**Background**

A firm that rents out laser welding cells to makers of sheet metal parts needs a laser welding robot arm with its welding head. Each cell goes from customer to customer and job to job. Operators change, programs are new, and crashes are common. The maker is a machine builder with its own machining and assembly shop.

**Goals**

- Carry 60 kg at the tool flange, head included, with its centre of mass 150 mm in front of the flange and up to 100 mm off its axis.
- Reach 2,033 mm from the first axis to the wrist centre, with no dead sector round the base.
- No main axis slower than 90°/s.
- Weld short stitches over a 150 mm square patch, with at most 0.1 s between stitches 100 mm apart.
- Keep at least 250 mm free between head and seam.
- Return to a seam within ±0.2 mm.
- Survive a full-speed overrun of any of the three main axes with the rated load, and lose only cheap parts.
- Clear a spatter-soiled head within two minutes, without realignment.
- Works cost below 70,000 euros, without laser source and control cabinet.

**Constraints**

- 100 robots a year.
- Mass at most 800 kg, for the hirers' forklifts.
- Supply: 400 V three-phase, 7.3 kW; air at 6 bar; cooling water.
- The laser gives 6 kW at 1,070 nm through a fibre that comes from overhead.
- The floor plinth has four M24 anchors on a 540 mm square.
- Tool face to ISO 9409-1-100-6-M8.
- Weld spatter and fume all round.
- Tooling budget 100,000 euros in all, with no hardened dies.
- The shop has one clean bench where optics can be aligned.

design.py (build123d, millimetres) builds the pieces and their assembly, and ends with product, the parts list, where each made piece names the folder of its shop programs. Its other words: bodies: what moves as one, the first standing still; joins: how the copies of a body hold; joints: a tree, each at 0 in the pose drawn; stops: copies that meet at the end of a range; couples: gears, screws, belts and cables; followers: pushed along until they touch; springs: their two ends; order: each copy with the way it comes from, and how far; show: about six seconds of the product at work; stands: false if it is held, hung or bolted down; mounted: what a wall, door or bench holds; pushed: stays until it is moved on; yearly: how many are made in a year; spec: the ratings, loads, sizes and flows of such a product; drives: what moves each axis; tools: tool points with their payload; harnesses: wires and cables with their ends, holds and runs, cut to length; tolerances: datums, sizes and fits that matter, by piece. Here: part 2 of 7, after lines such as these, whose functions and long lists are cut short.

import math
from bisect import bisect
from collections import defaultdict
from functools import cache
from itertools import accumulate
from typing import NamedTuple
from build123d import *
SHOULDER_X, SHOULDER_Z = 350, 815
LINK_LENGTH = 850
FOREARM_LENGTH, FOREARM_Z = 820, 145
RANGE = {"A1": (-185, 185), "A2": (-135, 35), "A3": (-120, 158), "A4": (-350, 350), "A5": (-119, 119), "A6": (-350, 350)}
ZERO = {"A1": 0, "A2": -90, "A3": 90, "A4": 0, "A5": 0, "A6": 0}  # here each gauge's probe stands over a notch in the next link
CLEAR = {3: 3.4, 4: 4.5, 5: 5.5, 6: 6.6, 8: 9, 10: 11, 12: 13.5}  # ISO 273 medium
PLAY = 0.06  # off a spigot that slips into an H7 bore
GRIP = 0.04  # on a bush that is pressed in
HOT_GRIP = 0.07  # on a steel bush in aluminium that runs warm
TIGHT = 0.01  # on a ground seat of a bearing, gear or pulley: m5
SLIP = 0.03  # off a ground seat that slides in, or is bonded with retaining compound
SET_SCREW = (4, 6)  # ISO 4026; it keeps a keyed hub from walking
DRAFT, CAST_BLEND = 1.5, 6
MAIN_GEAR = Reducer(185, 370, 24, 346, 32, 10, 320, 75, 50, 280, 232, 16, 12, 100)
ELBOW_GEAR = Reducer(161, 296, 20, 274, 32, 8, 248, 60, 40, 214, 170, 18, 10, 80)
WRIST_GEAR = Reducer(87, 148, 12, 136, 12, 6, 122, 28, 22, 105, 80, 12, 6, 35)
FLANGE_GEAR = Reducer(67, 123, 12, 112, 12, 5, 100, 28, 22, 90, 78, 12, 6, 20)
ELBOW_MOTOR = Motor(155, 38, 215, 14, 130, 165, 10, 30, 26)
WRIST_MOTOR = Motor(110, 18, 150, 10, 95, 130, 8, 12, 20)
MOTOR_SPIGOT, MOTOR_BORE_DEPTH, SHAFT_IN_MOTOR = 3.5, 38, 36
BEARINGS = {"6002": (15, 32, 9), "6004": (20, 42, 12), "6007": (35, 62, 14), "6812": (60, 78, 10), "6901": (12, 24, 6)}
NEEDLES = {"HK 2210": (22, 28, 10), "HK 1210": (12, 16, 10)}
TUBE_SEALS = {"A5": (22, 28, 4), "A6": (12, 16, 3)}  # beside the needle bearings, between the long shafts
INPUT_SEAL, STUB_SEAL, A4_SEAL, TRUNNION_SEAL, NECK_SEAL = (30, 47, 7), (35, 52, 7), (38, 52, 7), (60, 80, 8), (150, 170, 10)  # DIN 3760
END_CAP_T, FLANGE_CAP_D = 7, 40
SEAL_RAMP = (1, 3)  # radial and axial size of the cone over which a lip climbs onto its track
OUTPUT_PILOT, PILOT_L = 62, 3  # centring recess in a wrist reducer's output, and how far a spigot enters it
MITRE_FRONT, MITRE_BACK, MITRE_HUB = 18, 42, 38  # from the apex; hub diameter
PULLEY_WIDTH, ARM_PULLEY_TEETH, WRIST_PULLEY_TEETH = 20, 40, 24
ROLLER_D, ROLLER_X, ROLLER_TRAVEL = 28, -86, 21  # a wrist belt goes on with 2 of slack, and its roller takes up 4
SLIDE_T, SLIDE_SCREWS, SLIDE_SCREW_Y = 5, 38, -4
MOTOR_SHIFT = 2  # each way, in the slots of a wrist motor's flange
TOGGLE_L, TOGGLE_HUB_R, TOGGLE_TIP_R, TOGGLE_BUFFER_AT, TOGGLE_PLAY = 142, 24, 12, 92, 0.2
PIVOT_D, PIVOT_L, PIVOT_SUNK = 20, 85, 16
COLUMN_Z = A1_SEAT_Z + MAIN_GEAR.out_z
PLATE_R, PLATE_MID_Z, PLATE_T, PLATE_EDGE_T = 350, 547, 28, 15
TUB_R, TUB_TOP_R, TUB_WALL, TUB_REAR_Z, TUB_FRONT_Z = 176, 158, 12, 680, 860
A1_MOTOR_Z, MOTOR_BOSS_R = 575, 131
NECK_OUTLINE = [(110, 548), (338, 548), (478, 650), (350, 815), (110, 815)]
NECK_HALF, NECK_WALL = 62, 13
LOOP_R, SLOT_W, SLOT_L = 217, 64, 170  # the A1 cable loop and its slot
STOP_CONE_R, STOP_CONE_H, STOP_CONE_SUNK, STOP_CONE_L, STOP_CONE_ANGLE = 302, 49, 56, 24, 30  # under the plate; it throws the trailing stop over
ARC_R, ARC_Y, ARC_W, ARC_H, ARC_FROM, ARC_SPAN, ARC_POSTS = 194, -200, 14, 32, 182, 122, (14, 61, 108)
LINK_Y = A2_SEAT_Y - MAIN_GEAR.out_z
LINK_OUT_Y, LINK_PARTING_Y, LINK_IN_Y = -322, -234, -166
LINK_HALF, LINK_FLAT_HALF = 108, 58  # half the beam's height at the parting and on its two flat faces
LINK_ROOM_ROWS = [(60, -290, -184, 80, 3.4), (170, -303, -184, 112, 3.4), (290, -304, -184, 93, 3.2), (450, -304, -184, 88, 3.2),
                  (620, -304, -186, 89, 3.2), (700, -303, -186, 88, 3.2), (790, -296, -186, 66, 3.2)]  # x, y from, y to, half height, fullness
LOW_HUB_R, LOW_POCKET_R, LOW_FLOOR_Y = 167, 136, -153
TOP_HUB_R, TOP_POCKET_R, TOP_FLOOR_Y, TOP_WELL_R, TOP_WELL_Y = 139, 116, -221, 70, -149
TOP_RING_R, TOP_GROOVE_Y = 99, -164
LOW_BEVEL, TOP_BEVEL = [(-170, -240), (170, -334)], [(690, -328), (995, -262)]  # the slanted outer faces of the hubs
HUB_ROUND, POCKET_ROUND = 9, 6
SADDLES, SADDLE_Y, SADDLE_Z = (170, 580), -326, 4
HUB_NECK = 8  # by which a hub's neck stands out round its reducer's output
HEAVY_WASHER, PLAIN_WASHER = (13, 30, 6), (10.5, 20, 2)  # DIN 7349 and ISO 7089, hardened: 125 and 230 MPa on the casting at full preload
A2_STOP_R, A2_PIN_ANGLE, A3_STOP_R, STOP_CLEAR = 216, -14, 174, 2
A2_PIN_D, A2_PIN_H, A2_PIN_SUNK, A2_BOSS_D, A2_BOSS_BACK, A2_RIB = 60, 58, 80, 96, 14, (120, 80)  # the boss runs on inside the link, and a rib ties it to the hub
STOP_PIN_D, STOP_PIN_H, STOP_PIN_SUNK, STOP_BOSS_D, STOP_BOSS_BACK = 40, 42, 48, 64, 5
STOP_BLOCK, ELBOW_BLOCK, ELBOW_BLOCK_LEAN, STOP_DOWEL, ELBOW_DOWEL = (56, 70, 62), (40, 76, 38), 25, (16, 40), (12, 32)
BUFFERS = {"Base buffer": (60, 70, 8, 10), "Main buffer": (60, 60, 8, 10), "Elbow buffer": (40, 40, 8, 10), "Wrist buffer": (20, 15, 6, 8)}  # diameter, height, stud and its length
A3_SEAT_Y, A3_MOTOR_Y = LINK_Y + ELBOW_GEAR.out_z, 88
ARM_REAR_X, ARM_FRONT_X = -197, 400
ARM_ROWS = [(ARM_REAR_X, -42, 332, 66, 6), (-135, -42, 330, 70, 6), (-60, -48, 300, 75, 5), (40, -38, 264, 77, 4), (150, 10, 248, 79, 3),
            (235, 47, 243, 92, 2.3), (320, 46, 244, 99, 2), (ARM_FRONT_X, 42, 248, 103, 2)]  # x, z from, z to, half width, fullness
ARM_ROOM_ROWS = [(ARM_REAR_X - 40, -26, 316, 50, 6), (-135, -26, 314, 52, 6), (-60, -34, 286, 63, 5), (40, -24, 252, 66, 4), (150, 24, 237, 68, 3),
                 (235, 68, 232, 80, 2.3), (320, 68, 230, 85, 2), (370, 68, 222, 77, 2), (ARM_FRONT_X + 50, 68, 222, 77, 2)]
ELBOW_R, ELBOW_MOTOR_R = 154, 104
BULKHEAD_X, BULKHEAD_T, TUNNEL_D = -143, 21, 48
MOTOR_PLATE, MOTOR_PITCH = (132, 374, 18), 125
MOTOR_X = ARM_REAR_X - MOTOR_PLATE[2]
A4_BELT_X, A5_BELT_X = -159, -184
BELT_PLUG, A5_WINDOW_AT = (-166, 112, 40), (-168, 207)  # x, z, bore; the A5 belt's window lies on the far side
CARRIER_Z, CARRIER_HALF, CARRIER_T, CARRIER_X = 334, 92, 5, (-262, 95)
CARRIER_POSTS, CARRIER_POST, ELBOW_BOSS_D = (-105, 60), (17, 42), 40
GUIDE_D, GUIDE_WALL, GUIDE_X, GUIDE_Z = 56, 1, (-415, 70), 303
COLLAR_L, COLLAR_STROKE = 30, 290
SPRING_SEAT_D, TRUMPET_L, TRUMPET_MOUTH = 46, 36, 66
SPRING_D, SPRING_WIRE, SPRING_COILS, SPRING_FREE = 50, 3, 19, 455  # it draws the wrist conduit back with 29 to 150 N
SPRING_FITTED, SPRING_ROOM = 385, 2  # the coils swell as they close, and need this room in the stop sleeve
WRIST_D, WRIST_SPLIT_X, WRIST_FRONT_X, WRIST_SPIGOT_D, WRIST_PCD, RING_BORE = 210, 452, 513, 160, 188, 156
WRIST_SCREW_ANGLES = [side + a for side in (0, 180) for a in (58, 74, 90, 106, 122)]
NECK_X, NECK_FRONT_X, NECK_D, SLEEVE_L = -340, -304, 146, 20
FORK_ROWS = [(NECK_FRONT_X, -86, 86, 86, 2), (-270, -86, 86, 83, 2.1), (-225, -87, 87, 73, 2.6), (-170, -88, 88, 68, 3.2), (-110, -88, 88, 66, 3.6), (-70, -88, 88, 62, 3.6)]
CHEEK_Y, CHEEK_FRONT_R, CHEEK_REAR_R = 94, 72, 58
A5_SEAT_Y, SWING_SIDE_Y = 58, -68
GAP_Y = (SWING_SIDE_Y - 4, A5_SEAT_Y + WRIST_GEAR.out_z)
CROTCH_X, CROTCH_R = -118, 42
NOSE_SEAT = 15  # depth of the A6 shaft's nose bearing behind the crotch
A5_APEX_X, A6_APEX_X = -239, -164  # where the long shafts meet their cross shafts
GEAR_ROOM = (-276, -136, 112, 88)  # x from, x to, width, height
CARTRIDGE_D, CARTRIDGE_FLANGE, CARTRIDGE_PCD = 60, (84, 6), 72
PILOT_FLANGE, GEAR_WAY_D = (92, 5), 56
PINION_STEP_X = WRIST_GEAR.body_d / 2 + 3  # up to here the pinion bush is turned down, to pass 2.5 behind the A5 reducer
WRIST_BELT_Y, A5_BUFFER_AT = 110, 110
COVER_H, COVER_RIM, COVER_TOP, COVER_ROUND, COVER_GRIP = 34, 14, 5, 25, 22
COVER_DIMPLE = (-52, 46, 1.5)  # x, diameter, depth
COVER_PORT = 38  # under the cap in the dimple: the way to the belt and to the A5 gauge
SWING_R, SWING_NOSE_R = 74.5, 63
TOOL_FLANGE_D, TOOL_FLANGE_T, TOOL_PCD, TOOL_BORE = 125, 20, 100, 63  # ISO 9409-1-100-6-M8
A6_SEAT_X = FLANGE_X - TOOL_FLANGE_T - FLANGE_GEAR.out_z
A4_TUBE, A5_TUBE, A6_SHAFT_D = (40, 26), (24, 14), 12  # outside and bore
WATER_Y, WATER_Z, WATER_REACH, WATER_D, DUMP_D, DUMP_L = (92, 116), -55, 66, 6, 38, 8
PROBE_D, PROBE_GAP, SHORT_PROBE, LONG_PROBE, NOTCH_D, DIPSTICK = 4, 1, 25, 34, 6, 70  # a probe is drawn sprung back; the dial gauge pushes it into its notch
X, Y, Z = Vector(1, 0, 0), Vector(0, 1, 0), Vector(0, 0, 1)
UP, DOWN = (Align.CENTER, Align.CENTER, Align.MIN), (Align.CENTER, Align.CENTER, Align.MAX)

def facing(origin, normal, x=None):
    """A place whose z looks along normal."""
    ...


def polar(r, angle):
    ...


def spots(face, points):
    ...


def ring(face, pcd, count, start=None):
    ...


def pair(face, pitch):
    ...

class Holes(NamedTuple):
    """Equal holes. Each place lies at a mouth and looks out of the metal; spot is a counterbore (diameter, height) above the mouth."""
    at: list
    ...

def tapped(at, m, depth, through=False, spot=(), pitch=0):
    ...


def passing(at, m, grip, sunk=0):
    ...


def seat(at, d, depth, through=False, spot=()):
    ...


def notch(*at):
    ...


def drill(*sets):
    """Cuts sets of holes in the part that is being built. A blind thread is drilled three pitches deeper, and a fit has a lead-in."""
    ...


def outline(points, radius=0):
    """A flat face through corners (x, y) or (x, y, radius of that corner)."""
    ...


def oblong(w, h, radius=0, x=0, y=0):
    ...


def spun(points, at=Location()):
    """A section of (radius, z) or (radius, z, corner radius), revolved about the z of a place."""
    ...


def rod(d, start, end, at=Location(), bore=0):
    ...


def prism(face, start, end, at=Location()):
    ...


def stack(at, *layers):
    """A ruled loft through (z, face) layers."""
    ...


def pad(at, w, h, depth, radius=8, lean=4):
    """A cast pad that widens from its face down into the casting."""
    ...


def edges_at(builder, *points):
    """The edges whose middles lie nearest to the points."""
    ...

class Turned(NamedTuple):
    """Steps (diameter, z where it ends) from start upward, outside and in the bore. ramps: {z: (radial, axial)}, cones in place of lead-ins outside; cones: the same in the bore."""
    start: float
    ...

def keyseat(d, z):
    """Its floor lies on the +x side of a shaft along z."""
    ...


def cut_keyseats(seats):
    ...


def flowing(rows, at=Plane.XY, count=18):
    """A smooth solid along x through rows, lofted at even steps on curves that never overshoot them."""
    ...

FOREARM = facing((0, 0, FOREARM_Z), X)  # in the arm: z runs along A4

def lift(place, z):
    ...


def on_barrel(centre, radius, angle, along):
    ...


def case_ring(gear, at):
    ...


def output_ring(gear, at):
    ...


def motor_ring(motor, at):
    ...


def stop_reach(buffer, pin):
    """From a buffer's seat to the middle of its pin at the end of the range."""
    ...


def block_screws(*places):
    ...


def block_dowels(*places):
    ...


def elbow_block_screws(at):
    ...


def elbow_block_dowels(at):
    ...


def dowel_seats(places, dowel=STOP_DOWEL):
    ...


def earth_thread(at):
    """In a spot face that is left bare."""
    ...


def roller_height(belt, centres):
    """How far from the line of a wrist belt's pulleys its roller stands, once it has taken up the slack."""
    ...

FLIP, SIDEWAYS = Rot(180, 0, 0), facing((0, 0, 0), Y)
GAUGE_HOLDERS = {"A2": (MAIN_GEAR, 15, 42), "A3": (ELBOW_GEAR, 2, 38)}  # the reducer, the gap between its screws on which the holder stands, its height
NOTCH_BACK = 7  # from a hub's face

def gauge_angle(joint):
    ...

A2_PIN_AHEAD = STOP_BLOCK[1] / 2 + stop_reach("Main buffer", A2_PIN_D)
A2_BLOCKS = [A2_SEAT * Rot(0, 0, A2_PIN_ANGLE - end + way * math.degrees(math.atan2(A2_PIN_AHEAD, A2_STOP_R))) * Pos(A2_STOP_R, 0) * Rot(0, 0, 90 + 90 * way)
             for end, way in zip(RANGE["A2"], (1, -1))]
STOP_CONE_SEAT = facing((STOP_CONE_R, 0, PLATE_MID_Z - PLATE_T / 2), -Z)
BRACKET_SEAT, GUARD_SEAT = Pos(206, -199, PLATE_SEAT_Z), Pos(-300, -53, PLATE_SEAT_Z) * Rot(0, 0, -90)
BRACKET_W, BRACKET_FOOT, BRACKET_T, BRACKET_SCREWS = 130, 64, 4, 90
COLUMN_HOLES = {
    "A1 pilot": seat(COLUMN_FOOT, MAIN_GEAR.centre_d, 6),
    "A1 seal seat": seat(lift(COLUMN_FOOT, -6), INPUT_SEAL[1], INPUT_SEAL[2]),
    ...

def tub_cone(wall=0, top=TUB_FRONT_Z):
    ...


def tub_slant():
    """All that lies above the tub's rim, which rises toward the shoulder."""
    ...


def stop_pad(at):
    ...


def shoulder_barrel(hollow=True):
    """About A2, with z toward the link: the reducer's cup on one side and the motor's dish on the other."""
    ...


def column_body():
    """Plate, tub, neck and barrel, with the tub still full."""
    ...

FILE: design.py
@cache
def column_room():
    """The well of the A1 motor, and the hollow of the neck that opens into it."""
    (x0, z0), (x1, _), (x2, z2) = NECK_OUTLINE[:3]
    floor = z0 + NECK_WALL + 4
    neck = prism(outline([(x0 - 20, floor), (x1 - 4, floor, 6), (x2 - 26, z2), (x0 - 20, SHOULDER_Z - 40)]), NECK_WALL - NECK_HALF, NECK_HALF - NECK_WALL, Plane.XZ.location)
    gusset = prism(oblong(100, 100, 10, TUB_R - 6, -NECK_HALF - 46), SHOULDER_Z - 75, TUB_FRONT_Z + 90)
    room = tub_cone(TUB_WALL, TUB_FRONT_Z + 80) - gusset + neck + tub_slant()
    boss = spun([(0, COLUMN_Z), (MOTOR_BOSS_R + 12, COLUMN_Z), (MOTOR_BOSS_R, A1_MOTOR_Z), (0, A1_MOTOR_Z)])
    socket = rod(STOP_PIN_D + 32, -STOP_CONE_SUNK - 8, 0, STOP_CONE_SEAT)
    relief = rod(2 * MOTOR_BOSS_R + 12, SHOULDER_Z, TUB_FRONT_Z + 90)  # behind the stop pad, the way down to the A1 screws
    return (room - shoulder_barrel(False) - boss - socket - (stop_pad(A2_BLOCKS[0]) - relief)).solids().sort_by(SortBy.VOLUME)[-1]


def cable_slot():
    """Open to the rim, so that the finished harness slides in sideways."""
    inner, outer, rim = SLOT_W / 2 - LOOP_R - 10, -SLOT_W / 2 - LOOP_R - 10, -PLATE_R - 30
    return outline([(inner, -SLOT_L / 2, 25), (inner, SLOT_L / 2, 25), (outer, SLOT_L / 2, 25), (outer, SLOT_W - SLOT_L / 2, 12), (rim, SLOT_W - SLOT_L / 2, 12), (rim, -SLOT_L / 2, 12)])


def bracket_flats():
    return [at * oblong(BRACKET_W + 10, BRACKET_FOOT + 10, 12) for at in (BRACKET_SEAT, GUARD_SEAT)]


def make_rotating_column():
    with BuildPart() as column:
        add(column_body())
        add(column_room(), mode=Mode.SUBTRACT)
        extrude(Pos(0, 0, COLUMN_Z) * cable_slot(), PLATE_T + 6, mode=Mode.SUBTRACT)
        extrude(bracket_flats(), 8, mode=Mode.SUBTRACT)
        drill(*COLUMN_HOLES.values())
    return column.part


# ================================================================ link arm
LOW_HUB, TOP_HUB = facing((0, LINK_Y, 0), -Y), facing((LINK_LENGTH, LINK_Y, 0), -Y)  # z runs outward from the reducers' faces
A3_BLOCK_ANGLE = sum(RANGE["A3"]) / 2
ELBOW_BUFFER_SEATS = [Pos(0, way * ELBOW_BLOCK[1] / 2) * Rot(0, 0, way * ELBOW_BLOCK_LEAN) * facing((0, 0, BUFFERS["Elbow buffer"][0] / 2 + 1), Y * way) for way in (1, -1)]
A3_PIN_X, A3_PIN_Y, _ = (Pos(A3_STOP_R, 0) * lift(ELBOW_BUFFER_SEATS[0], stop_reach("Elbow buffer", STOP_PIN_D))).position
A3_PIN = polar(math.hypot(A3_PIN_X, A3_PIN_Y), (RANGE["A3"][1] - RANGE["A3"][0]) / 2 + math.degrees(math.atan2(A3_PIN_Y, A3_PIN_X)))
A3_BOSS = TOP_HUB * Pos(A3_PIN[0], 0, STOP_BOSS_BACK) * FLIP
A2_BOSS = LOW_HUB * Rot(0, 0, A2_PIN_ANGLE) * Pos(math.hypot(A2_STOP_R, A2_PIN_AHEAD), 0, A2_BOSS_BACK) * FLIP
STOP_PINS = spots(A3_BOSS, [(0, -A3_PIN[1]), (0, A3_PIN[1])])
SADDLE_SEATS = [facing((x, SADDLE_Y, SADDLE_Z), -Y, Z) for x in SADDLES]
SADDLE_SCREWS = 88
STOP_BOSSES = [(A2_BOSS, A2_BOSS_D, A2_BOSS_D, A2_PIN_SUNK + 10, A2_BOSS_D / 2 - 2, 2), (A3_BOSS, STOP_BOSS_D, STOP_BOSS_D + 2 * round(A3_PIN[1]), 70, 30, 3)]
LINK_PADS = [*STOP_BOSSES, *((at, SADDLE_SCREWS + 22, 40, 12, 8, 12) for at in SADDLE_SEATS)]
POCKET_CLAMP = LOW_HUB * Pos(94, 0, 26) * Rot(0, 0, 90)
LINK_EARTH = LOW_HUB * Pos(0, 60, 26)
ARC_POST_R = LOW_HUB_R - 4
ARC_SEATS = [on_barrel(LOW_HUB, ARC_POST_R, ARC_FROM + a, LINK_Y - ARC_Y) for a in ARC_POSTS]
LINK_HOLES = {
    "A2 pilot": seat(LOW_HUB * FLIP, MAIN_GEAR.centre_d, 6),
    "A3 pilot": seat(TOP_HUB * FLIP, ELBOW_GEAR.centre_d, 6),
    "shoulder pin seat": seat(A2_BOSS, A2_PIN_D, A2_PIN_SUNK),
    "stop pin seats": Holes(STOP_PINS, STOP_PIN_D, STOP_PIN_SUNK, "fit"),
    "A2 screws": Holes(output_ring(MAIN_GEAR, lift(LOW_HUB, 25)), CLEAR[12], 25, through=True, spot=(HEAVY_WASHER[1] + 1, 6)),
    "A3 screws": Holes(output_ring(ELBOW_GEAR, lift(TOP_HUB, 93)), CLEAR[10], 93, through=True, spot=(PLAIN_WASHER[1] + 1, 4)),
    "zero notches": notch(*(on_barrel(hub, GAUGE_HOLDERS[joint][0].out_d / 2 + HUB_NECK, gauge_angle(joint) + turn, NOTCH_BACK)
                            for hub, joint, turn in ((LOW_HUB, "A2", ZERO["A2"]), (TOP_HUB, "A3", -ZERO["A3"])))),
    "saddle threads": tapped([p for at in SADDLE_SEATS for p in pair(at, SADDLE_SCREWS)], 6, 12),
    "clamp thread": tapped([POCKET_CLAMP], 8, 14, spot=(32, 4)),
    "rail threads": tapped(ARC_SEATS, 6, 16, spot=(20, 3)),
    "earth thread": earth_thread(LINK_EARTH),
}


def hub_bevels():
    """What the slanted outer faces take off both hubs."""
    return [prism(outline([a, b, (b[0], -420), (a[0], -420)]), -200, 200) for a, b in (LOW_BEVEL, TOP_BEVEL)]


def link_outline(y, lean):
    """The dog-bone at one depth; lean goes from 0 at the parting to 1 on the flat faces."""
    half, upper = LINK_HALF - (LINK_HALF - LINK_FLAT_HALF) * lean, []
    for centre, way, r, reach in ((0, 1, LOW_HUB_R - 8 * lean, 380 - 110 * lean), (LINK_LENGTH, -1, TOP_HUB_R - 8 * lean, 250 - 40 * lean)):
        blend = (reach ** 2 - r ** 2 + half ** 2) / (2 * (r - half))
        sweep = math.atan2(reach, half + blend)
        upper.append([Vector(centre - way * r, y, 0), *(Vector(centre + way * (reach - blend * math.sin(a)), y, half + blend * (1 - math.cos(a))) for a in (sweep, sweep / 2, 0))])
    (low_end, *low), (top_end, *top) = upper
    side = low + top[::-1]
    other = [Vector(p.X, y, -p.Z) for p in side[::-1]]
    flank = lambda p: [Edge.make_three_point_arc(*p[:3]), Edge.make_line(p[2], p[3]), Edge.make_three_point_arc(*p[3:])]
    return Wire([*flank(side), Edge.make_three_point_arc(side[-1], top_end, other[0]), *flank(other), Edge.make_three_point_arc(other[-1], low_end, side[0])])


@cache
def link_body():
    """The beam and its two hubs, still full."""
    edge = math.radians(75)
    turns = [edge * k / 5 for k in range(-5, 6)]
    depth = lambda t: LINK_PARTING_Y + abs((LINK_IN_Y if t > 0 else LINK_OUT_Y) - LINK_PARTING_Y) * math.sin(t) / math.sin(edge)
    with BuildPart() as body:
        add(Solid.make_loft([link_outline(depth(t), (1 - math.cos(t)) / (1 - math.cos(edge))) for t in turns]))
        add(hub_bevels(), mode=Mode.SUBTRACT)
        for at, r, gear in ((LOW_HUB, LOW_HUB_R, MAIN_GEAR), (TOP_HUB * Rot(0, 0, 180), TOP_HUB_R, ELBOW_GEAR)):
            neck = gear.out_d / 2 + HUB_NECK
            add(spun([(0, 0), (neck, 0), (neck + 0.5, 12, 30), (r - 9, LINK_Y - LINK_IN_Y + 1), (0, LINK_Y - LINK_IN_Y + 1)], at))
        add([pad(*spec) for spec in LINK_PADS])
        add(pad(A2_BOSS * Pos(-A2_RIB[0] / 2, 0, -CAST_BLEND), *A2_RIB, 60))
        fillet(edges_at(body, (-LOW_HUB_R, LOW_BEVEL[0][1], 0), (LINK_LENGTH + TOP_HUB_R, TOP_BEVEL[1][1], 0)), HUB_ROUND)
    return body.part


@cache
def link_room():
    """Two open pockets for the screw rings, and the hollow between them in which the motor cables run."""
    low, top, well, groove = (LINK_Y - y for y in (LOW_FLOOR_Y, TOP_FLOOR_Y, TOP_WELL_Y, TOP_GROOVE_Y))
    with BuildPart() as room:
        add(flowing(LINK_ROOM_ROWS, count=14) - rod(TOP_RING_R + TOP_POCKET_R, 0, 270, TOP_HUB))
        add(spun([(0, low), (LOW_POCKET_R, low, 8), (LOW_POCKET_R + 8, 270), (0, 270)], LOW_HUB * Rot(0, 0, 180)))
        add(spun([(0, well), (TOP_WELL_R - 3, well, 12), (TOP_WELL_R, top, 4), (TOP_RING_R, top, 4), (TOP_RING_R + 1, groove, 5), (TOP_POCKET_R - 1, groove, 5),
                  (TOP_POCKET_R + 8, 270), (0, 270)], TOP_HUB))
        add(spun([(0, 0), (A2_BOSS_D / 2 + 10, 0), (A2_BOSS_D / 2, -A2_PIN_SUNK - 12, 12), (0, -A2_PIN_SUNK - 12)], A2_BOSS), mode=Mode.SUBTRACT)
    return room.part


@cache
def link_casting():
    with BuildPart() as link:
        add(link_body())
        add(link_room(), mode=Mode.SUBTRACT)
        rims = link.edges().filter_by(GeomType.ELLIPSE).filter_by(lambda edge: edge.length > LOW_POCKET_R)
        fillet([*rims, *edges_at(link, (LOW_POCKET_R, LINK_OUT_Y, 0))], POCKET_ROUND)
    return link.part


def make_link_arm():
    with BuildPart() as link:
        add(link_casting())
        drill(*LINK_HOLES.values())
    return link.part


# ================================================================ arm housing
A3_SEAT = facing((0, A3_SEAT_Y, 0), -Y)
A3_MOTOR = facing((0, A3_MOTOR_Y, 0), Y, X)
A3_BLOCK = A3_SEAT * Rot(0, 0, A3_BLOCK_ANGLE) * Pos(A3_STOP_R, 0)
A3_PAD = (A3_BLOCK * Pos(-13, 0), ELBOW_BLOCK[0] + 28, 64, 76, 6, 2)
ARM_REAR, ARM_FRONT = facing((ARM_REAR_X, 0, FOREARM_Z), -X), lift(FOREARM, ARM_FRONT_X)
PLATE_SCREWS = [(y, z) for y in (-57, 57) for z in (-MOTOR_PITCH, 0, MOTOR_PITCH)]
PLATE_DOWELS = [(-58, -MOTOR_PITCH / 2), (58, MOTOR_PITCH / 2)]
WRIST_SCREWS = [polar(WRIST_PCD / 2, a) for a in WRIST_SCREW_ANGLES]
CARRIER_SCREWS = [(x, y) for x in CARRIER_POSTS for y in (-22, 22)]
BELT_PLUG_SEATS = [facing((x, way * 64, z), Y * way) for (x, z), way in ((BELT_PLUG[:2], -1), (A5_WINDOW_AT, 1))]
ELBOW_CLAMPS = [facing((x, 0, z), -Z) * Rot(0, 0, turn) for x, z, turn in ((196, 22, 0), (272, 40, -15))]
ARM_CLAMP = facing((BULKHEAD_X + BULKHEAD_T / 2, 67, FOREARM_Z), Y, Z)
ARM_PLUGS = [on_barrel(A3_SEAT, ELBOW_R - 4, angle, 5 - ELBOW_GEAR.depth) for angle in (-75, -150)]  # into the reducer's open back: one drains or fills while the other vents
ARM_EARTH = ARM_CLAMP * Pos(-40, 0, 1)
ARM_HOLES = {
    "reducer seat": seat(A3_SEAT, ELBOW_GEAR.body_d, ELBOW_GEAR.depth + 2),
    "seal seat": seat(lift(A3_SEAT, -ELBOW_GEAR.depth - 2), INPUT_SEAL[1], INPUT_SEAL[2]),
    "shaft way": Holes([lift(A3_SEAT, -ELBOW_GEAR.depth - 9)], 40, 6, through=True),
    "reducer threads": tapped(case_ring(ELBOW_GEAR, A3_SEAT), 8, 24),
    "stop threads": tapped(elbow_block_screws(A3_BLOCK), 12, 28),
    "stop dowels": dowel_seats(elbow_block_dowels(A3_BLOCK), ELBOW_DOWEL),
    "belt windows": Holes(BELT_PLUG_SEATS, BELT_PLUG[2], 16, through=True, spot=(52, 6)),
    "motor seat": seat(A3_MOTOR, ELBOW_MOTOR.spigot_d, 20, True),
    "motor threads": tapped(motor_ring(ELBOW_MOTOR, A3_MOTOR), 10, 20, True),
    "plate threads": tapped(spots(ARM_REAR, PLATE_SCREWS), 6, 17),
    "plate dowels": Holes(spots(ARM_REAR, PLATE_DOWELS), 6, 11, "fit"),
    "bearing seat": seat(lift(ARM_REAR, ARM_REAR_X - BULKHEAD_X), *BEARINGS["6007"][1:]),
    "bearing relief": Holes([lift(ARM_REAR, ARM_REAR_X - BULKHEAD_X - 14)], 55, 3),
    "wrist seat": seat(ARM_FRONT, WRIST_SPIGOT_D, 8),
    "wrist threads": tapped(spots(ARM_FRONT, WRIST_SCREWS), 8, 19),
    "carrier threads": tapped(spots(Pos(0, 0, CARRIER_Z), CARRIER_SCREWS), 8, 20),
    "clamp threads": tapped(ELBOW_CLAMPS, 8, 15),
    "rear clamp thread": tapped([ARM_CLAMP], 8, 15, spot=(32, 5)),
    "oil ports": tapped(ARM_PLUGS, 16, 25, spot=(24, 4)),
    "earth thread": earth_thread(ARM_EARTH),
}


@cache
def arm_body():
    across = A3_SEAT_Y - A3_MOTOR_Y
    with BuildPart() as body:
        add(flowing(ARM_ROWS, Plane.XZ))
        add(spun([(0, 0), (ELBOW_R - 4, 0), (ELBOW_R, A3_SEAT_Y), (ELBOW_R - 2, A3_SEAT_Y - 30, 40), (ELBOW_MOTOR_R + 2, across + 8, 10), (ELBOW_MOTOR_R, across), (0, across)], A3_SEAT * Rot(0, 0, -90)))
        add(pad(*A3_PAD))
        for x in CARRIER_POSTS:
            with BuildSketch(Pos(x, 0, CARRIER_Z)):
                Ellipse(*CARRIER_POST)
            extrude(amount=-100)
        add([rod(ELBOW_BOSS_D, -45, 0, at) for at in ELBOW_CLAMPS])
    return body.part


@cache
def arm_hollow():
    return flowing(ARM_ROOM_ROWS, Plane.XZ)


@cache
def arm_room():
    """Belt case, elbow and forearm, parted by the bulkhead and the reducer's cup."""
    across, cup = A3_SEAT_Y - A3_MOTOR_Y, -ELBOW_GEAR.depth - 14
    with BuildPart() as room:
        add(arm_hollow())
        add(spun([(0, cup + 5), (ELBOW_R - 16, cup + 5), (ELBOW_R - 14, A3_SEAT_Y - 26, 25), (ELBOW_MOTOR_R - 6, across + 20, 8), (0, across + 20)], A3_SEAT * Rot(0, 0, -90)))
        add(spun([(0, 5), (ELBOW_R - 5, 5), (ELBOW_R - 5, cup + 36, 10), (ELBOW_R - 19, cup, 8), (0, cup)], A3_SEAT * Rot(0, 0, -90)), mode=Mode.SUBTRACT)
        add(pad(A3_PAD[0], A3_PAD[1] - 4, A3_PAD[2] - 4, 38), mode=Mode.SUBTRACT)  # metal behind the stop's threads
        with Locations((BULKHEAD_X + BULKHEAD_T / 2, 0, FOREARM_Z)):
            Box(BULKHEAD_T, 200, 110, mode=Mode.SUBTRACT)
        add(rod(TUNNEL_D, BULKHEAD_X - 5, ELBOW_R, FOREARM))
    return room.part


def make_arm_housing():
    with BuildPart() as arm:
        add(arm_body())
        add(arm_room(), mode=Mode.SUBTRACT)
        drill(*ARM_HOLES.values())
    return arm.part


# ================================================================ wrist castings
A4_SEAT = facing((NECK_X, 0, 0), -X)
CHEEKS = [facing((0, way * CHEEK_Y, 0), Y * way) for way in (1, -1)]
A5_CROSS, A6_CROSS, A6_CENTRE = facing((A5_APEX_X, 0, 0), Y), facing((A6_APEX_X, 0, 0), -Y), facing((0, 0, 0), -Y)  # at the gears' apexes
CARTRIDGES = [A5_CROSS, A6_CROSS, A6_CENTRE]
CARTRIDGE_SEAT = CHEEK_Y - CARTRIDGE_FLANGE[1]
PILOT_SEAT, PILOT_WALL = lift(CHEEKS[0], -PILOT_FLANGE[1]), CHEEK_Y - PILOT_FLANGE[1] - GAP_Y[1]
CHEEK_LEAN = math.degrees(math.asin((CHEEK_FRONT_R - CHEEK_REAR_R) / -A5_APEX_X))
CROTCH = facing((CROTCH_X, 0, 0), X)
SLIDE_SEATS = [at * Pos(ROLLER_X, roller_height(name, -x)) for at, name, x in zip(CHEEKS, ("A5 belt", "A6 belt"), (A5_APEX_X, A6_APEX_X))]
A5_BUFFERS = [Rot(0, end + way, 0) * facing((A5_BUFFER_AT, 0, -way * (SWING_NOSE_R + BUFFERS["Wrist buffer"][1])), Z * way, Y) for end, way in zip(RANGE["A5"], (-1, 1))]
A4_NOTCH_X, A5_NOTCH = NECK_X + 9, Pos(-50, -4)
A5_GAUGE = CHEEKS[1] * A5_NOTCH * Rot(0, 0, 90)  # midway between the belt's strands; its neck reaches past them to the cover's port
FORK_PLUGS, FORK_VENT = [facing((-256, -44, 66), (0, -0.5, 0.87)), facing((-235, 0, -72), -Z)], Pos(-185, 0, 66)  # the drain lies below the filler


def cheek_outline(inset=0):
    """Two arcs and their tangents, round A5 and the rear cross shaft."""
    front, rear = CHEEK_FRONT_R - inset, CHEEK_REAR_R - inset
    (fx, fy), (rx, ry) = polar(front, 90 + CHEEK_LEAN), polar(rear, 90 + CHEEK_LEAN)
    with BuildSketch() as cheek:
        with BuildLine():
            ThreePointArc((fx, -fy), (front, 0), (fx, fy))
            Line((fx, fy), (A5_APEX_X + rx, ry))
            ThreePointArc((A5_APEX_X + rx, ry), (A5_APEX_X - rear, 0), (A5_APEX_X + rx, -ry))
            Line((A5_APEX_X + rx, -ry), (fx, -fy))
        make_face()
    return cheek.face()


def cover_screws():
    front, rear = CHEEK_FRONT_R - COVER_RIM / 2 - 0.5, CHEEK_REAR_R - COVER_RIM / 2 - 0.5
    flank = lambda x: (x, front + (rear - front) * x / A5_APEX_X)
    side = [polar(front, 55), flank(-20), flank(-95), flank(-225)]
    return [(front, 0), *side, (A5_APEX_X - rear, 0), *((x, -y) for x, y in side[::-1])]

FORK_HOLES = {
    "reducer seat": seat(A4_SEAT, WRIST_GEAR.body_d, WRIST_GEAR.depth + 1),
    "bush seat": seat(lift(A4_SEAT, -WRIST_GEAR.depth - 1), CARTRIDGE_D, A5_APEX_X - MITRE_BACK - NECK_X - WRIST_GEAR.depth - 1),
    "gear way": Holes([facing((A5_APEX_X - MITRE_BACK, 0, 0), -X)], GEAR_WAY_D, 7, through=True),
    "reducer threads": tapped(case_ring(WRIST_GEAR, A4_SEAT), 6, 15),
    "cartridge seats": Holes([lift(at, CARTRIDGE_SEAT) for at in CARTRIDGES[:2]], CARTRIDGE_D, CARTRIDGE_SEAT - 36, "fit", True, (CARTRIDGE_FLANGE[0] + 1, CARTRIDGE_FLANGE[1])),
    "trunnion seat": seat(lift(A6_CENTRE, CARTRIDGE_SEAT), CARTRIDGE_D, CARTRIDGE_SEAT + GAP_Y[0], True, (CARTRIDGE_FLANGE[0] + 1, CARTRIDGE_FLANGE[1])),
    "cartridge threads": tapped([p for at in CARTRIDGES for p in ring(lift(at, CARTRIDGE_SEAT), CARTRIDGE_PCD, 4)], 5, 11.5),
    "pilot seat": seat(PILOT_SEAT, OUTPUT_PILOT, PILOT_WALL, True, (PILOT_FLANGE[0] + 1, PILOT_FLANGE[1])),
    "A5 screws": passing(output_ring(WRIST_GEAR, PILOT_SEAT), 6, PILOT_WALL),
    "cover threads": tapped([p for at in CHEEKS for p in spots(at, cover_screws())], 5, 9.5),
    "slide threads": tapped([p for at in CHEEKS for p in pair(at * Pos(ROLLER_X, SLIDE_SCREW_Y), SLIDE_SCREWS)], 5, 10.3),
    "nose bearing seat": seat(CROTCH, BEARINGS["6901"][1], NOSE_SEAT),
    "nose way": Holes([lift(CROTCH, -NOSE_SEAT)], 20, 3, through=True),
    "grease ports": tapped(FORK_PLUGS, 16, 30, True, (24, 6)),
    "vent thread": tapped([FORK_VENT], 8, 22, True, (18, 4)),
    "buffer threads": tapped(A5_BUFFERS, 6, 10, spot=(22, 12)),
    "gauge thread": tapped([A5_GAUGE], 8, CHEEK_Y + GAP_Y[0], True),
    "zero notch": notch(facing((A4_NOTCH_X, NECK_D / 2, 0), Y)),
}


def fork_gap(stock=0):
    low, high, back = GAP_Y[0] + stock, GAP_Y[1] - stock, CROTCH_X + stock
    return outline([(back, low, CROTCH_R - stock), (CHEEK_FRONT_R + 40, low), (CHEEK_FRONT_R + 40, high), (back, high, CROTCH_R - stock)])


@cache
def fork_body():
    with BuildPart() as body:
        add(flowing(FORK_ROWS, count=12))
        add(rod(NECK_D - PLAY, NECK_X - NECK_FRONT_X - 5, 0, A4_SEAT))
        for at in CHEEKS:
            extrude(at * cheek_outline(), -50)
        fillet(edges_at(body, *((A6_APEX_X, y * CHEEK_REAR_R, z * CHEEK_REAR_R) for y in (1, -1) for z in (1, -1))), CAST_BLEND)
    return body.part


def fork_room():
    x0, x1, w, h = GEAR_ROOM
    with BuildPart() as room:
        with Locations(((x0 + x1) / 2, 0, 0)):
            Box(x1 - x0, w, h)
        fillet(room.edges().filter_by(Axis.X), 30)
        fillet(room.faces().filter_by(Axis.X).edges(), 5)
    return room.part


def make_wrist_fork():
    with BuildPart() as fork:
        add(fork_body())
        extrude(fork_gap(), CHEEK_Y, both=True, mode=Mode.SUBTRACT)
        add(fork_room(), mode=Mode.SUBTRACT)
        drill(*FORK_HOLES.values())
    return fork.part


COVER_CAP = Pos(COVER_DIMPLE[0], 0, COVER_H - COVER_DIMPLE[2])
COVER_HOLES = {"screws": passing(spots(Pos(0, 0, COVER_GRIP), cover_screws()), 5, COVER_GRIP, COVER_H - COVER_GRIP),
               "port": Holes([COVER_CAP], COVER_PORT, COVER_TOP, through=True)}


def cover_body():
    x, d, deep = COVER_DIMPLE
    with BuildPart() as body:
        add(stack(Location(), (0, cheek_outline()), (COVER_H, cheek_outline(1))))
        fillet(body.edges().group_by(Axis.Z)[-1], COVER_ROUND)
        with Locations((x, 0, COVER_H)):
            Cone(d / 2 - deep, d / 2, deep, align=DOWN, mode=Mode.SUBTRACT)
    return body.part


def cover_room():
    with BuildPart() as room:
        add(stack(Location(), (0, cheek_outline(COVER_RIM)), (COVER_H - COVER_TOP, cheek_outline(COVER_RIM + 2))))
        fillet(room.edges().group_by(Axis.Z)[-1], 9)
    return room.part


def make_wrist_cover():
    with BuildPart() as cover:
        add(cover_body())
        add(cover_room(), mode=Mode.SUBTRACT)
        drill(*COVER_HOLES.values())
    return cover.part


A5_SEAT, SWING_SIDE, A6_SEAT = facing((0, A5_SEAT_Y, 0), Y), facing((0, SWING_SIDE_Y, 0), -Y), facing((A6_SEAT_X, 0, 0), X)
SWING_FLAT, SWING_FLAT_SCREWS = facing((88, FLANGE_GEAR.flange_d / 2, 0), Y), 11  # for the A6 gauge
SWING_PLUGS = [on_barrel(SWING_SIDE, SWING_R - 3, angle, -58) for angle in (135, -135)]  # filler and drain of the mitre pair and both reducers
SWING_VENT = on_barrel(SWING_SIDE, SWING_R - 3, 135, -82)
SWING_HOLES = {
    "A5 reducer seat": seat(A5_SEAT, WRIST_GEAR.body_d, WRIST_GEAR.depth + 1, spot=(2 * SWING_R + 4, 8)),
    "A5 reducer threads": tapped(case_ring(WRIST_GEAR, A5_SEAT), 6, 15),
    "seal seat": seat(SWING_SIDE, *TRUNNION_SEAL[1:]),
    "bearing seat": seat(lift(SWING_SIDE, -TRUNNION_SEAL[2]), *BEARINGS["6812"][1:]),
    "A6 reducer seat": seat(A6_SEAT, FLANGE_GEAR.body_d, FLANGE_GEAR.depth + 1),
    "bush seat": seat(lift(A6_SEAT, -FLANGE_GEAR.depth - 1), CARTRIDGE_D, A6_SEAT_X - FLANGE_GEAR.depth - 1 - PINION_STEP_X),
    "gear way": Holes([facing((PINION_STEP_X, 0, 0), X)], GEAR_WAY_D, PINION_STEP_X - 24, through=True),
    "A6 reducer threads": tapped(case_ring(FLANGE_GEAR, A6_SEAT), 5, 15),
    "holder threads": tapped(pair(SWING_FLAT, SWING_FLAT_SCREWS), 5, 11.5),
    "zero notch": notch(SWING_SIDE * A5_NOTCH),
    "grease ports": tapped(SWING_PLUGS, 16, 14.5, spot=(24, 4)),
    "grease ways": Holes(SWING_PLUGS, 10, 36, through=True),
    "vent thread": tapped([SWING_VENT], 8, 10, spot=(18, 4)),
    "vent way": Holes([SWING_VENT], 5, 36, through=True),
}


@cache
def swing_body():
    across = A5_SEAT_Y - SWING_SIDE_Y
    with BuildPart() as body:
        add(spun([(0, 0), (SWING_R - 20, 0), (SWING_R, -22, 25), (SWING_R, -across), (0, -across)], SWING_SIDE * Rot(0, 0, 180)))
        add(spun([(0, -A6_SEAT_X), (SWING_NOSE_R - 8, -A6_SEAT_X), (SWING_NOSE_R - 8, -90, 20), (SWING_NOSE_R, -56, 20), (SWING_NOSE_R, 0), (0, 0)], A6_SEAT))
    return body.part


def swing_room():
    return spun([(0, 40), (36, 40), (36, -24, 3), (38, -30, 3), (38, -170), (0, -170)], SWING_SIDE)


def swing_flat():
    return SWING_FLAT * oblong(36, 40, 6)


def make_swing_housing():
    with BuildPart() as swing:
        add(swing_body())
        add(swing_room(), mode=Mode.SUBTRACT)
        extrude(swing_flat(), 6, mode=Mode.SUBTRACT)
        drill(*SWING_HOLES.values())
    return swing.part


# ================================================================ turned pieces of the wrist and its drive but for the housings
A4_OUTPUT_X = FOREARM_LENGTH + NECK_X - WRIST_GEAR.out_z
A5_GEAR_X, A6_GEAR_X = FOREARM_LENGTH + A5_APEX_X, FOREARM_LENGTH + A6_APEX_X
MITRE_KEY = (MITRE_FRONT + MITRE_BACK) / 2 + 1
HALF_PULLEY = PULLEY_WIDTH / 2
WRIST_WEB_X = A4_OUTPUT_X - 20

WRIST_HOUSING = Turned(ARM_FRONT_X - 6, [(WRIST_SPIGOT_D - PLAY, ARM_FRONT_X), (WRIST_D - 3, WRIST_SPLIT_X), (RING_BORE - PLAY, WRIST_SPLIT_X + 4), (WRIST_GEAR.out_d, A4_OUTPUT_X),
                                         (OUTPUT_PILOT - SLIP, A4_OUTPUT_X + PILOT_L)], [(130, WRIST_WEB_X), (A4_SEAL[1], WRIST_WEB_X + A4_SEAL[2]), (48, A4_OUTPUT_X + PILOT_L)])
WRIST_VENT_X, WRIST_VENT_ANGLE, WRIST_VENT_R = 425, 98, 72  # grease that is pressed into the fork passes the A4 reducer and leaves here
WRIST_VENT = on_barrel(Location(), WRIST_D / 2 - 4, WRIST_VENT_ANGLE, WRIST_VENT_X)
WRIST_HOUSING_HOLES = {
    "output screws": passing(output_ring(WRIST_GEAR, Pos(0, 0, WRIST_WEB_X) * FLIP), 6, A4_OUTPUT_X - WRIST_WEB_X),
    "long screws": passing(spots(Pos(0, 0, WRIST_SPLIT_X), WRIST_SCREWS), 8, WRIST_SPLIT_X - ARM_FRONT_X),
    "vent thread": tapped([WRIST_VENT], 8, 10, spot=(16, 3)),
    "vent way": Holes([WRIST_VENT], 5, WRIST_D / 2 - 1 - WRIST_VENT_R),
    "grease way": Holes([Pos(*polar(WRIST_VENT_R, WRIST_VENT_ANGLE), WRIST_SPLIT_X + 4)], 4, WRIST_SPLIT_X + 5 - WRIST_VENT_X),
}
SEAL_RING = Turned(WRIST_SPLIT_X, [(WRIST_D, WRIST_FRONT_X)], [(RING_BORE, WRIST_FRONT_X - NECK_SEAL[2] - 1), (NECK_SEAL[1], WRIST_FRONT_X)])
A4_GAUGE = on_barrel(Location(), NECK_D / 2 + PROBE_GAP + SHORT_PROBE, 0, FOREARM_LENGTH + A4_NOTCH_X)
SEAL_RING_HOLES = {"long screws": passing(spots(Pos(0, 0, WRIST_FRONT_X - 9), WRIST_SCREWS), 8, WRIST_FRONT_X - 9 - WRIST_SPLIT_X, 9),
                   "gauge thread": tapped([A4_GAUGE], 8, A4_GAUGE.position.X - RING_BORE / 2, True, (18, 6))}
NECK_SLEEVE = Turned(-SLEEVE_L, [(NECK_SEAL[0] - SLIP, 0)], [(NECK_D, 0)], {-SLEEVE_L: SEAL_RAMP})
PILOT_BUSH = Turned(GAP_Y[1] - PILOT_L, [(OUTPUT_PILOT - SLIP, GAP_Y[1] + 1), (OUTPUT_PILOT + HOT_GRIP, CHEEK_Y - PILOT_FLANGE[1]), (PILOT_FLANGE[0], CHEEK_Y)],
                    [(48, CHEEK_Y - STUB_SEAL[2] - 2), (STUB_SEAL[1], CHEEK_Y)])  # it centres the A5 reducer in the cheek, and the reducer's screws clamp its flange
PILOT_BUSH_HOLES = {"screws": passing(output_ring(WRIST_GEAR, Pos(0, 0, CHEEK_Y)), 6, PILOT_FLANGE[1])}
A6_NOTCH_Z = -11
TOOL_FLANGE = Turned(-TOOL_FLANGE_T - 2, [(TOOL_FLANGE_D, 0)], [(FLANGE_GEAR.out_d, -TOOL_FLANGE_T), (FLANGE_CAP_D, END_CAP_T - TOOL_FLANGE_T), (FLANGE_CAP_D - 6, -8), (TOOL_BORE, 0)])
TOOL_PIN = Pos(0, TOOL_PCD / 2)
TOOL_FLANGE_HOLES = {
    "output screws": passing(output_ring(FLANGE_GEAR, Pos(0, 0, -9)), 6, TOOL_FLANGE_T - 9, 9),
    "tool threads": tapped(ring(Location(), TOOL_PCD, 6, 0), 8, 13),
    "pin hole": Holes([TOOL_PIN], 8, 10, "fit"),
    "zero notch": notch(on_barrel(Location(), TOOL_FLANGE_D / 2, 0, A6_NOTCH_Z)),
}
CARTRIDGE = Turned(MITRE_BACK, [(CARTRIDGE_D - SLIP, CARTRIDGE_SEAT), (CARTRIDGE_FLANGE[0], CHEEK_Y)],
                   [(BEARINGS["6002"][1], MITRE_BACK + BEARINGS["6002"][2]), (28, CHEEK_Y - BEARINGS["6002"][2]), (BEARINGS["6002"][1], CHEEK_Y)])
CARTRIDGE_HOLES = {"screws": passing(ring(Pos(0, 0, CHEEK_Y), CARTRIDGE_PCD, 4), 5, CARTRIDGE_FLANGE[1])}
PINION_SHOULDER = MITRE_BACK + BEARINGS["6004"][2]
BUSH_ENDS = {"Bearing bush": A5_APEX_X - NECK_X - WRIST_GEAR.depth - 0.1, "Pinion bush": A6_SEAT_X - FLANGE_GEAR.depth - 0.1}  # a reducer's back keeps each in against its gear's thrust
BUSH_NOSES = {"Bearing bush": [], "Pinion bush": [(GEAR_WAY_D - 1, PINION_STEP_X)]}
BUSHES = {name: Turned(MITRE_BACK, [*BUSH_NOSES[name], (CARTRIDGE_D + HOT_GRIP, end)], [(BEARINGS["6004"][1], PINION_SHOULDER), (36, end - 2), (50, end)]) for name, end in BUSH_ENDS.items()}
NOSE_BEARING_X = FOREARM_LENGTH + CROTCH_X - NOSE_SEAT
GEAR_SPACER = Turned(A6_GEAR_X - MITRE_FRONT - 2, [(15.5, NOSE_BEARING_X)], [(A6_SHAFT_D + 0.1, NOSE_BEARING_X)])  # its length sets the first A6 mesh
END_WASHER = (5.3, 15, 2)  # DIN 7349
STOP_PIN = Turned(-STOP_PIN_SUNK, [(STOP_PIN_D - PLAY, STOP_PIN_H)])
SHOULDER_PIN = Turned(-A2_PIN_SUNK, [(A2_PIN_D - PLAY, A2_PIN_H)])
STOP_CONE = Turned(-STOP_CONE_SUNK, [(STOP_PIN_D + 2 * GRIP, STOP_CONE_H)], ramps={STOP_CONE_H: (STOP_CONE_L * math.tan(math.radians(STOP_CONE_ANGLE)), STOP_CONE_L)})
GUIDE_CAP = Turned(-16, [(GUIDE_D + 2 * SET_SCREW[1], 6)], [(GUIDE_D + 0.2, 0), (SPRING_SEAT_D, 6)], {6: (2, 2)}, {6: (4, 4)})
GUIDE_CAP_HOLES = {"set screws": tapped([on_barrel(Location(), GUIDE_D / 2 + SET_SCREW[1], angle, -8) for angle in (90, 270)], *SET_SCREW, True)}
STOP_SLEEVE = Turned(COLLAR_STROKE, [(GUIDE_D - 2 * GUIDE_WALL - 0.2, SPRING_FITTED + 4)], [(SPRING_D + SPRING_ROOM, SPRING_FITTED), (SPRING_SEAT_D, SPRING_FITTED + 4)],
                     {COLLAR_STROKE: (0.2, 0.2)}, {COLLAR_STROKE: (0.2, 0.2)})  # the spring sits in it, and the collar meets it before the spring is solid
BEAM_DUMP = Turned(0, [(DUMP_D + GRIP, DUMP_L), (30, DUMP_L + 16)], ramps={DUMP_L + 16: (14, 14)})
RAIL_POST = Turned(0, [(16, round(math.sqrt((ARC_R - ARC_W / 2) ** 2 - 7.5 ** 2) - ARC_POST_R, 2))])
RAIL_POST = RAIL_POST._replace(bore=[(CLEAR[6], RAIL_POST.outside[0][1])])


def motor_stub(belt_x):
    middle = belt_x - MOTOR_X
    return Turned(-SHAFT_IN_MOTOR, [(12 - SLIP, MOTOR_SPIGOT), (16, middle - HALF_PULLEY), (12 + TIGHT, middle + HALF_PULLEY)]), [keyseat(12, -SHAFT_IN_MOTOR / 2), keyseat(12, middle)]


A4_TAIL_X, A5_NOSE_X, A6_NOSE_X = A4_BELT_X - HALF_PULLEY, A5_GEAR_X - 6, NOSE_BEARING_X + BEARINGS["6901"][2] - 1
A6_STEADY_X = A5_NOSE_X - NEEDLES["HK 1210"][2]  # with the nose bearing it straddles the first A6 gear
A5_TAIL_X, A5_TAIL_D = A5_BELT_X - HALF_PULLEY, NEEDLES["HK 2210"][0]
# A second needle bearing, greased between two seals deep in the A5 tube, steadies the A6 shaft: the two whirl at 6400 rpm, against the motors' 4000
MID_SEAT_X, MID_SEAT_L, MID_WAY_D, MID_DRILL_D = A5_TAIL_X + 166, NEEDLES["HK 1210"][2] + 2 * TUBE_SEALS["A6"][2], 16.2, 15.8
MID_DRILL_X = MID_SEAT_X + MID_SEAT_L + 1
GEAR_PIN, GEAR_PIN_Z = (4, 36), MITRE_BACK - 7
SHAFTS = {  # each with its keyseats
    "cross": (Turned(MITRE_FRONT, [(12 + TIGHT, MITRE_BACK), (15 + TIGHT, WRIST_BELT_Y + HALF_PULLEY)]), [keyseat(12, MITRE_KEY), keyseat(15, WRIST_BELT_Y)]),
    "pinion": (Turned(MITRE_FRONT, [(20 + TIGHT, PINION_SHOULDER), (24, A6_SEAT_X - FLANGE_GEAR.depth), (20 + TIGHT, A6_SEAT_X + 8)]), [keyseat(20, MITRE_KEY), keyseat(20, A6_SEAT_X - 8)]),
    "A5 input": (Turned(A5_SEAT_Y - 22, [(WRIST_GEAR.centre_d - SLIP, GAP_Y[1] - 1), (40, GAP_Y[1] + 3), (STUB_SEAL[0] - SLIP, CHEEK_Y), (15 + TIGHT, WRIST_BELT_Y + HALF_PULLEY)], ramps={CHEEK_Y: SEAL_RAMP}),
                 [keyseat(WRIST_GEAR.centre_d, A5_SEAT_Y), keyseat(15, WRIST_BELT_Y)]),
    "A4 motor": motor_stub(A4_BELT_X),
    "A5 motor": motor_stub(A5_BELT_X),
    "A4": (Turned(A4_TAIL_X, [(35 + TIGHT, BULKHEAD_X + BEARINGS["6007"][2]), (A4_TUBE[0], WRIST_WEB_X - 8), (A4_SEAL[0] - SLIP, A4_OUTPUT_X), (35 + TIGHT, A4_OUTPUT_X + 42)],
                  [(NEEDLES["HK 2210"][1], A4_TAIL_X + TUBE_SEALS["A5"][2] + NEEDLES["HK 2210"][2]), (A4_TUBE[1], A4_OUTPUT_X + 42)], {A4_OUTPUT_X: SEAL_RAMP}),
           [keyseat(35, A4_BELT_X), keyseat(35, A4_OUTPUT_X + 22)]),
    "A5": (Turned(A5_TAIL_X, [(A5_TAIL_D + TIGHT, A4_BELT_X + 8), (A5_TUBE[0], A5_GEAR_X - PINION_SHOULDER), (20 + TIGHT, A5_NOSE_X)],
                  [(MID_WAY_D, MID_SEAT_X), (NEEDLES["HK 1210"][1], MID_SEAT_X + MID_SEAT_L), (MID_DRILL_D, MID_DRILL_X),
                   (A5_TUBE[1], A6_STEADY_X - TUBE_SEALS["A6"][2]), (NEEDLES["HK 1210"][1], A5_NOSE_X)], cones={MID_DRILL_X: (0.85, 0.33)}),
           [keyseat(A5_TAIL_D, A5_BELT_X), keyseat(20, A5_GEAR_X - MITRE_KEY)]),
    "A6": (Turned(MOTOR_X - SHAFT_IN_MOTOR, [(A6_SHAFT_D - TIGHT, A6_NOSE_X)]), [keyseat(12, MOTOR_X - SHAFT_IN_MOTOR / 2)]),
}
A6_SHAFT_HOLES = {"pin hole": seat(facing((A6_SHAFT_D / 2, 0, A6_GEAR_X - GEAR_PIN_Z), X), GEAR_PIN[0], A6_SHAFT_D, True), "end thread": tapped([Pos(0, 0, A6_NOSE_X)], 5, 11)}


def turned(shape, holes={}, keyseats=()):
    with BuildPart() as piece:
        revolve(shape.section(), Axis.Z)
        if holes:
            drill(*holes.values())
        if keyseats:
            cut_keyseats(keyseats)
    return piece.part


def make_wrist_housing():
    return turned(WRIST_HOUSING, WRIST_HOUSING_HOLES)


def make_seal_ring():
    return turned(SEAL_RING, SEAL_RING_HOLES)


def make_tool_flange():
    return turned(TOOL_FLANGE, TOOL_FLANGE_HOLES)


def make_bearing_cartridge():
    return turned(CARTRIDGE, CARTRIDGE_HOLES)


def make_bush(name):
    return turned(BUSHES[name])


def make_neck_sleeve():
    return turned(NECK_SLEEVE)


def make_pilot_bush():
    return turned(PILOT_BUSH, PILOT_BUSH_HOLES)


def make_stop_sleeve():
    return turned(STOP_SLEEVE)


def make_gear_spacer():
    return turned(GEAR_SPACER)


def make_stop_cone():
    return turned(STOP_CONE)


def make_guide_cap():
    return turned(GUIDE_CAP, GUIDE_CAP_HOLES)


def make_beam_dump():
    return turned(BEAM_DUMP)


def make_stop_pin():
    return turned(STOP_PIN)


def make_shoulder_stop_pin():
    return turned(SHOULDER_PIN)


def make_rail_post():
    return turned(RAIL_POST)


def make_shaft(name):
    shape, keyseats = SHAFTS[name]
    return turned(shape, A6_SHAFT_HOLES if name == "A6" else {}, keyseats)


# ================================================================ milled pieces of the arm
def plate(face, thickness, holes):
    with BuildPart() as piece:
        extrude(face, thickness)
        drill(*holes.values())
    return piece.part


MOTOR_SEATS = [Pos(0, y, MOTOR_PLATE[2]) * Rot(0, 0, -90) for y in (MOTOR_PITCH, -MOTOR_PITCH, 0)]  # A4 below, A5 above, A6 between
MOTOR_PLATE_HOLES = {
    "A6 motor seat": seat(MOTOR_SEATS[2], WRIST_MOTOR.spigot_d, MOTOR_PLATE[2], True),
    "belt motor ways": Holes(MOTOR_SEATS[:2], WRIST_MOTOR.spigot_d + 2 * MOTOR_SHIFT + 1, MOTOR_PLATE[2], through=True),  # these two shift in their slots to tension the belts
    "motor threads": tapped([p for at in MOTOR_SEATS for p in motor_ring(WRIST_MOTOR, at)], 8, MOTOR_PLATE[2], True),
    "screws": passing(spots(Pos(0, 0, 11), PLATE_SCREWS), 6, 11, MOTOR_PLATE[2] - 11),
    "dowels": Holes(spots(Pos(0, 0, MOTOR_PLATE[2]), PLATE_DOWELS), 6, MOTOR_PLATE[2], "fit", True),
}


def motor_plate_outline():
    return oblong(*MOTOR_PLATE[:2], 28)


def make_motor_plate():
    return plate(motor_plate_outline(), MOTOR_PLATE[2], MOTOR_PLATE_HOLES)


BUFFER_SEAT = facing((0, STOP_BLOCK[1] / 2, STOP_BLOCK[2] / 2), Y)
STOP_BLOCK_HOLES = {"screws": passing(block_screws(Pos(0, 0, STOP_BLOCK[2] - 13)), 12, STOP_BLOCK[2] - 13, 13),
                    "dowels": dowel_seats([at * FLIP for at in block_dowels(Location())]), "buffer threads": tapped([BUFFER_SEAT], 8, 12)}
ELBOW_BLOCK_HOLES = {"screws": passing(elbow_block_screws(Pos(0, 0, ELBOW_BLOCK[2] - 13)), 12, ELBOW_BLOCK[2] - 13, 13),
                     "dowels": dowel_seats(elbow_block_dowels(FLIP), ELBOW_DOWEL), "buffer threads": tapped(ELBOW_BUFFER_SEATS, 8, 12)}
TOGGLE_T = STOP_BLOCK[2] - 2 * TOGGLE_PLAY
TOGGLE_HOLES = {"pivot": Holes([Pos(0, 0, TOGGLE_T)], PIVOT_D + TOGGLE_PLAY, TOGGLE_T, through=True)}


def stop_block_outline():
    return oblong(*STOP_BLOCK[:2], 3)


def make_stop_block():
    return plate(stop_block_outline(), STOP_BLOCK[2], STOP_BLOCK_HOLES)


def elbow_block_outline():
    """A wedge, so that each buffer faces the path of its pin."""
    x, y = ELBOW_BLOCK[0] / 2, ELBOW_BLOCK[1] / 2
    flare = x * math.tan(math.radians(ELBOW_BLOCK_LEAN))
    return outline([(-x, flare - y), (x, -y - flare), (x, y + flare), (-x, y - flare)], 1.5)


def make_elbow_stop_block():
    return plate(elbow_block_outline(), ELBOW_BLOCK[2], ELBOW_BLOCK_HOLES)
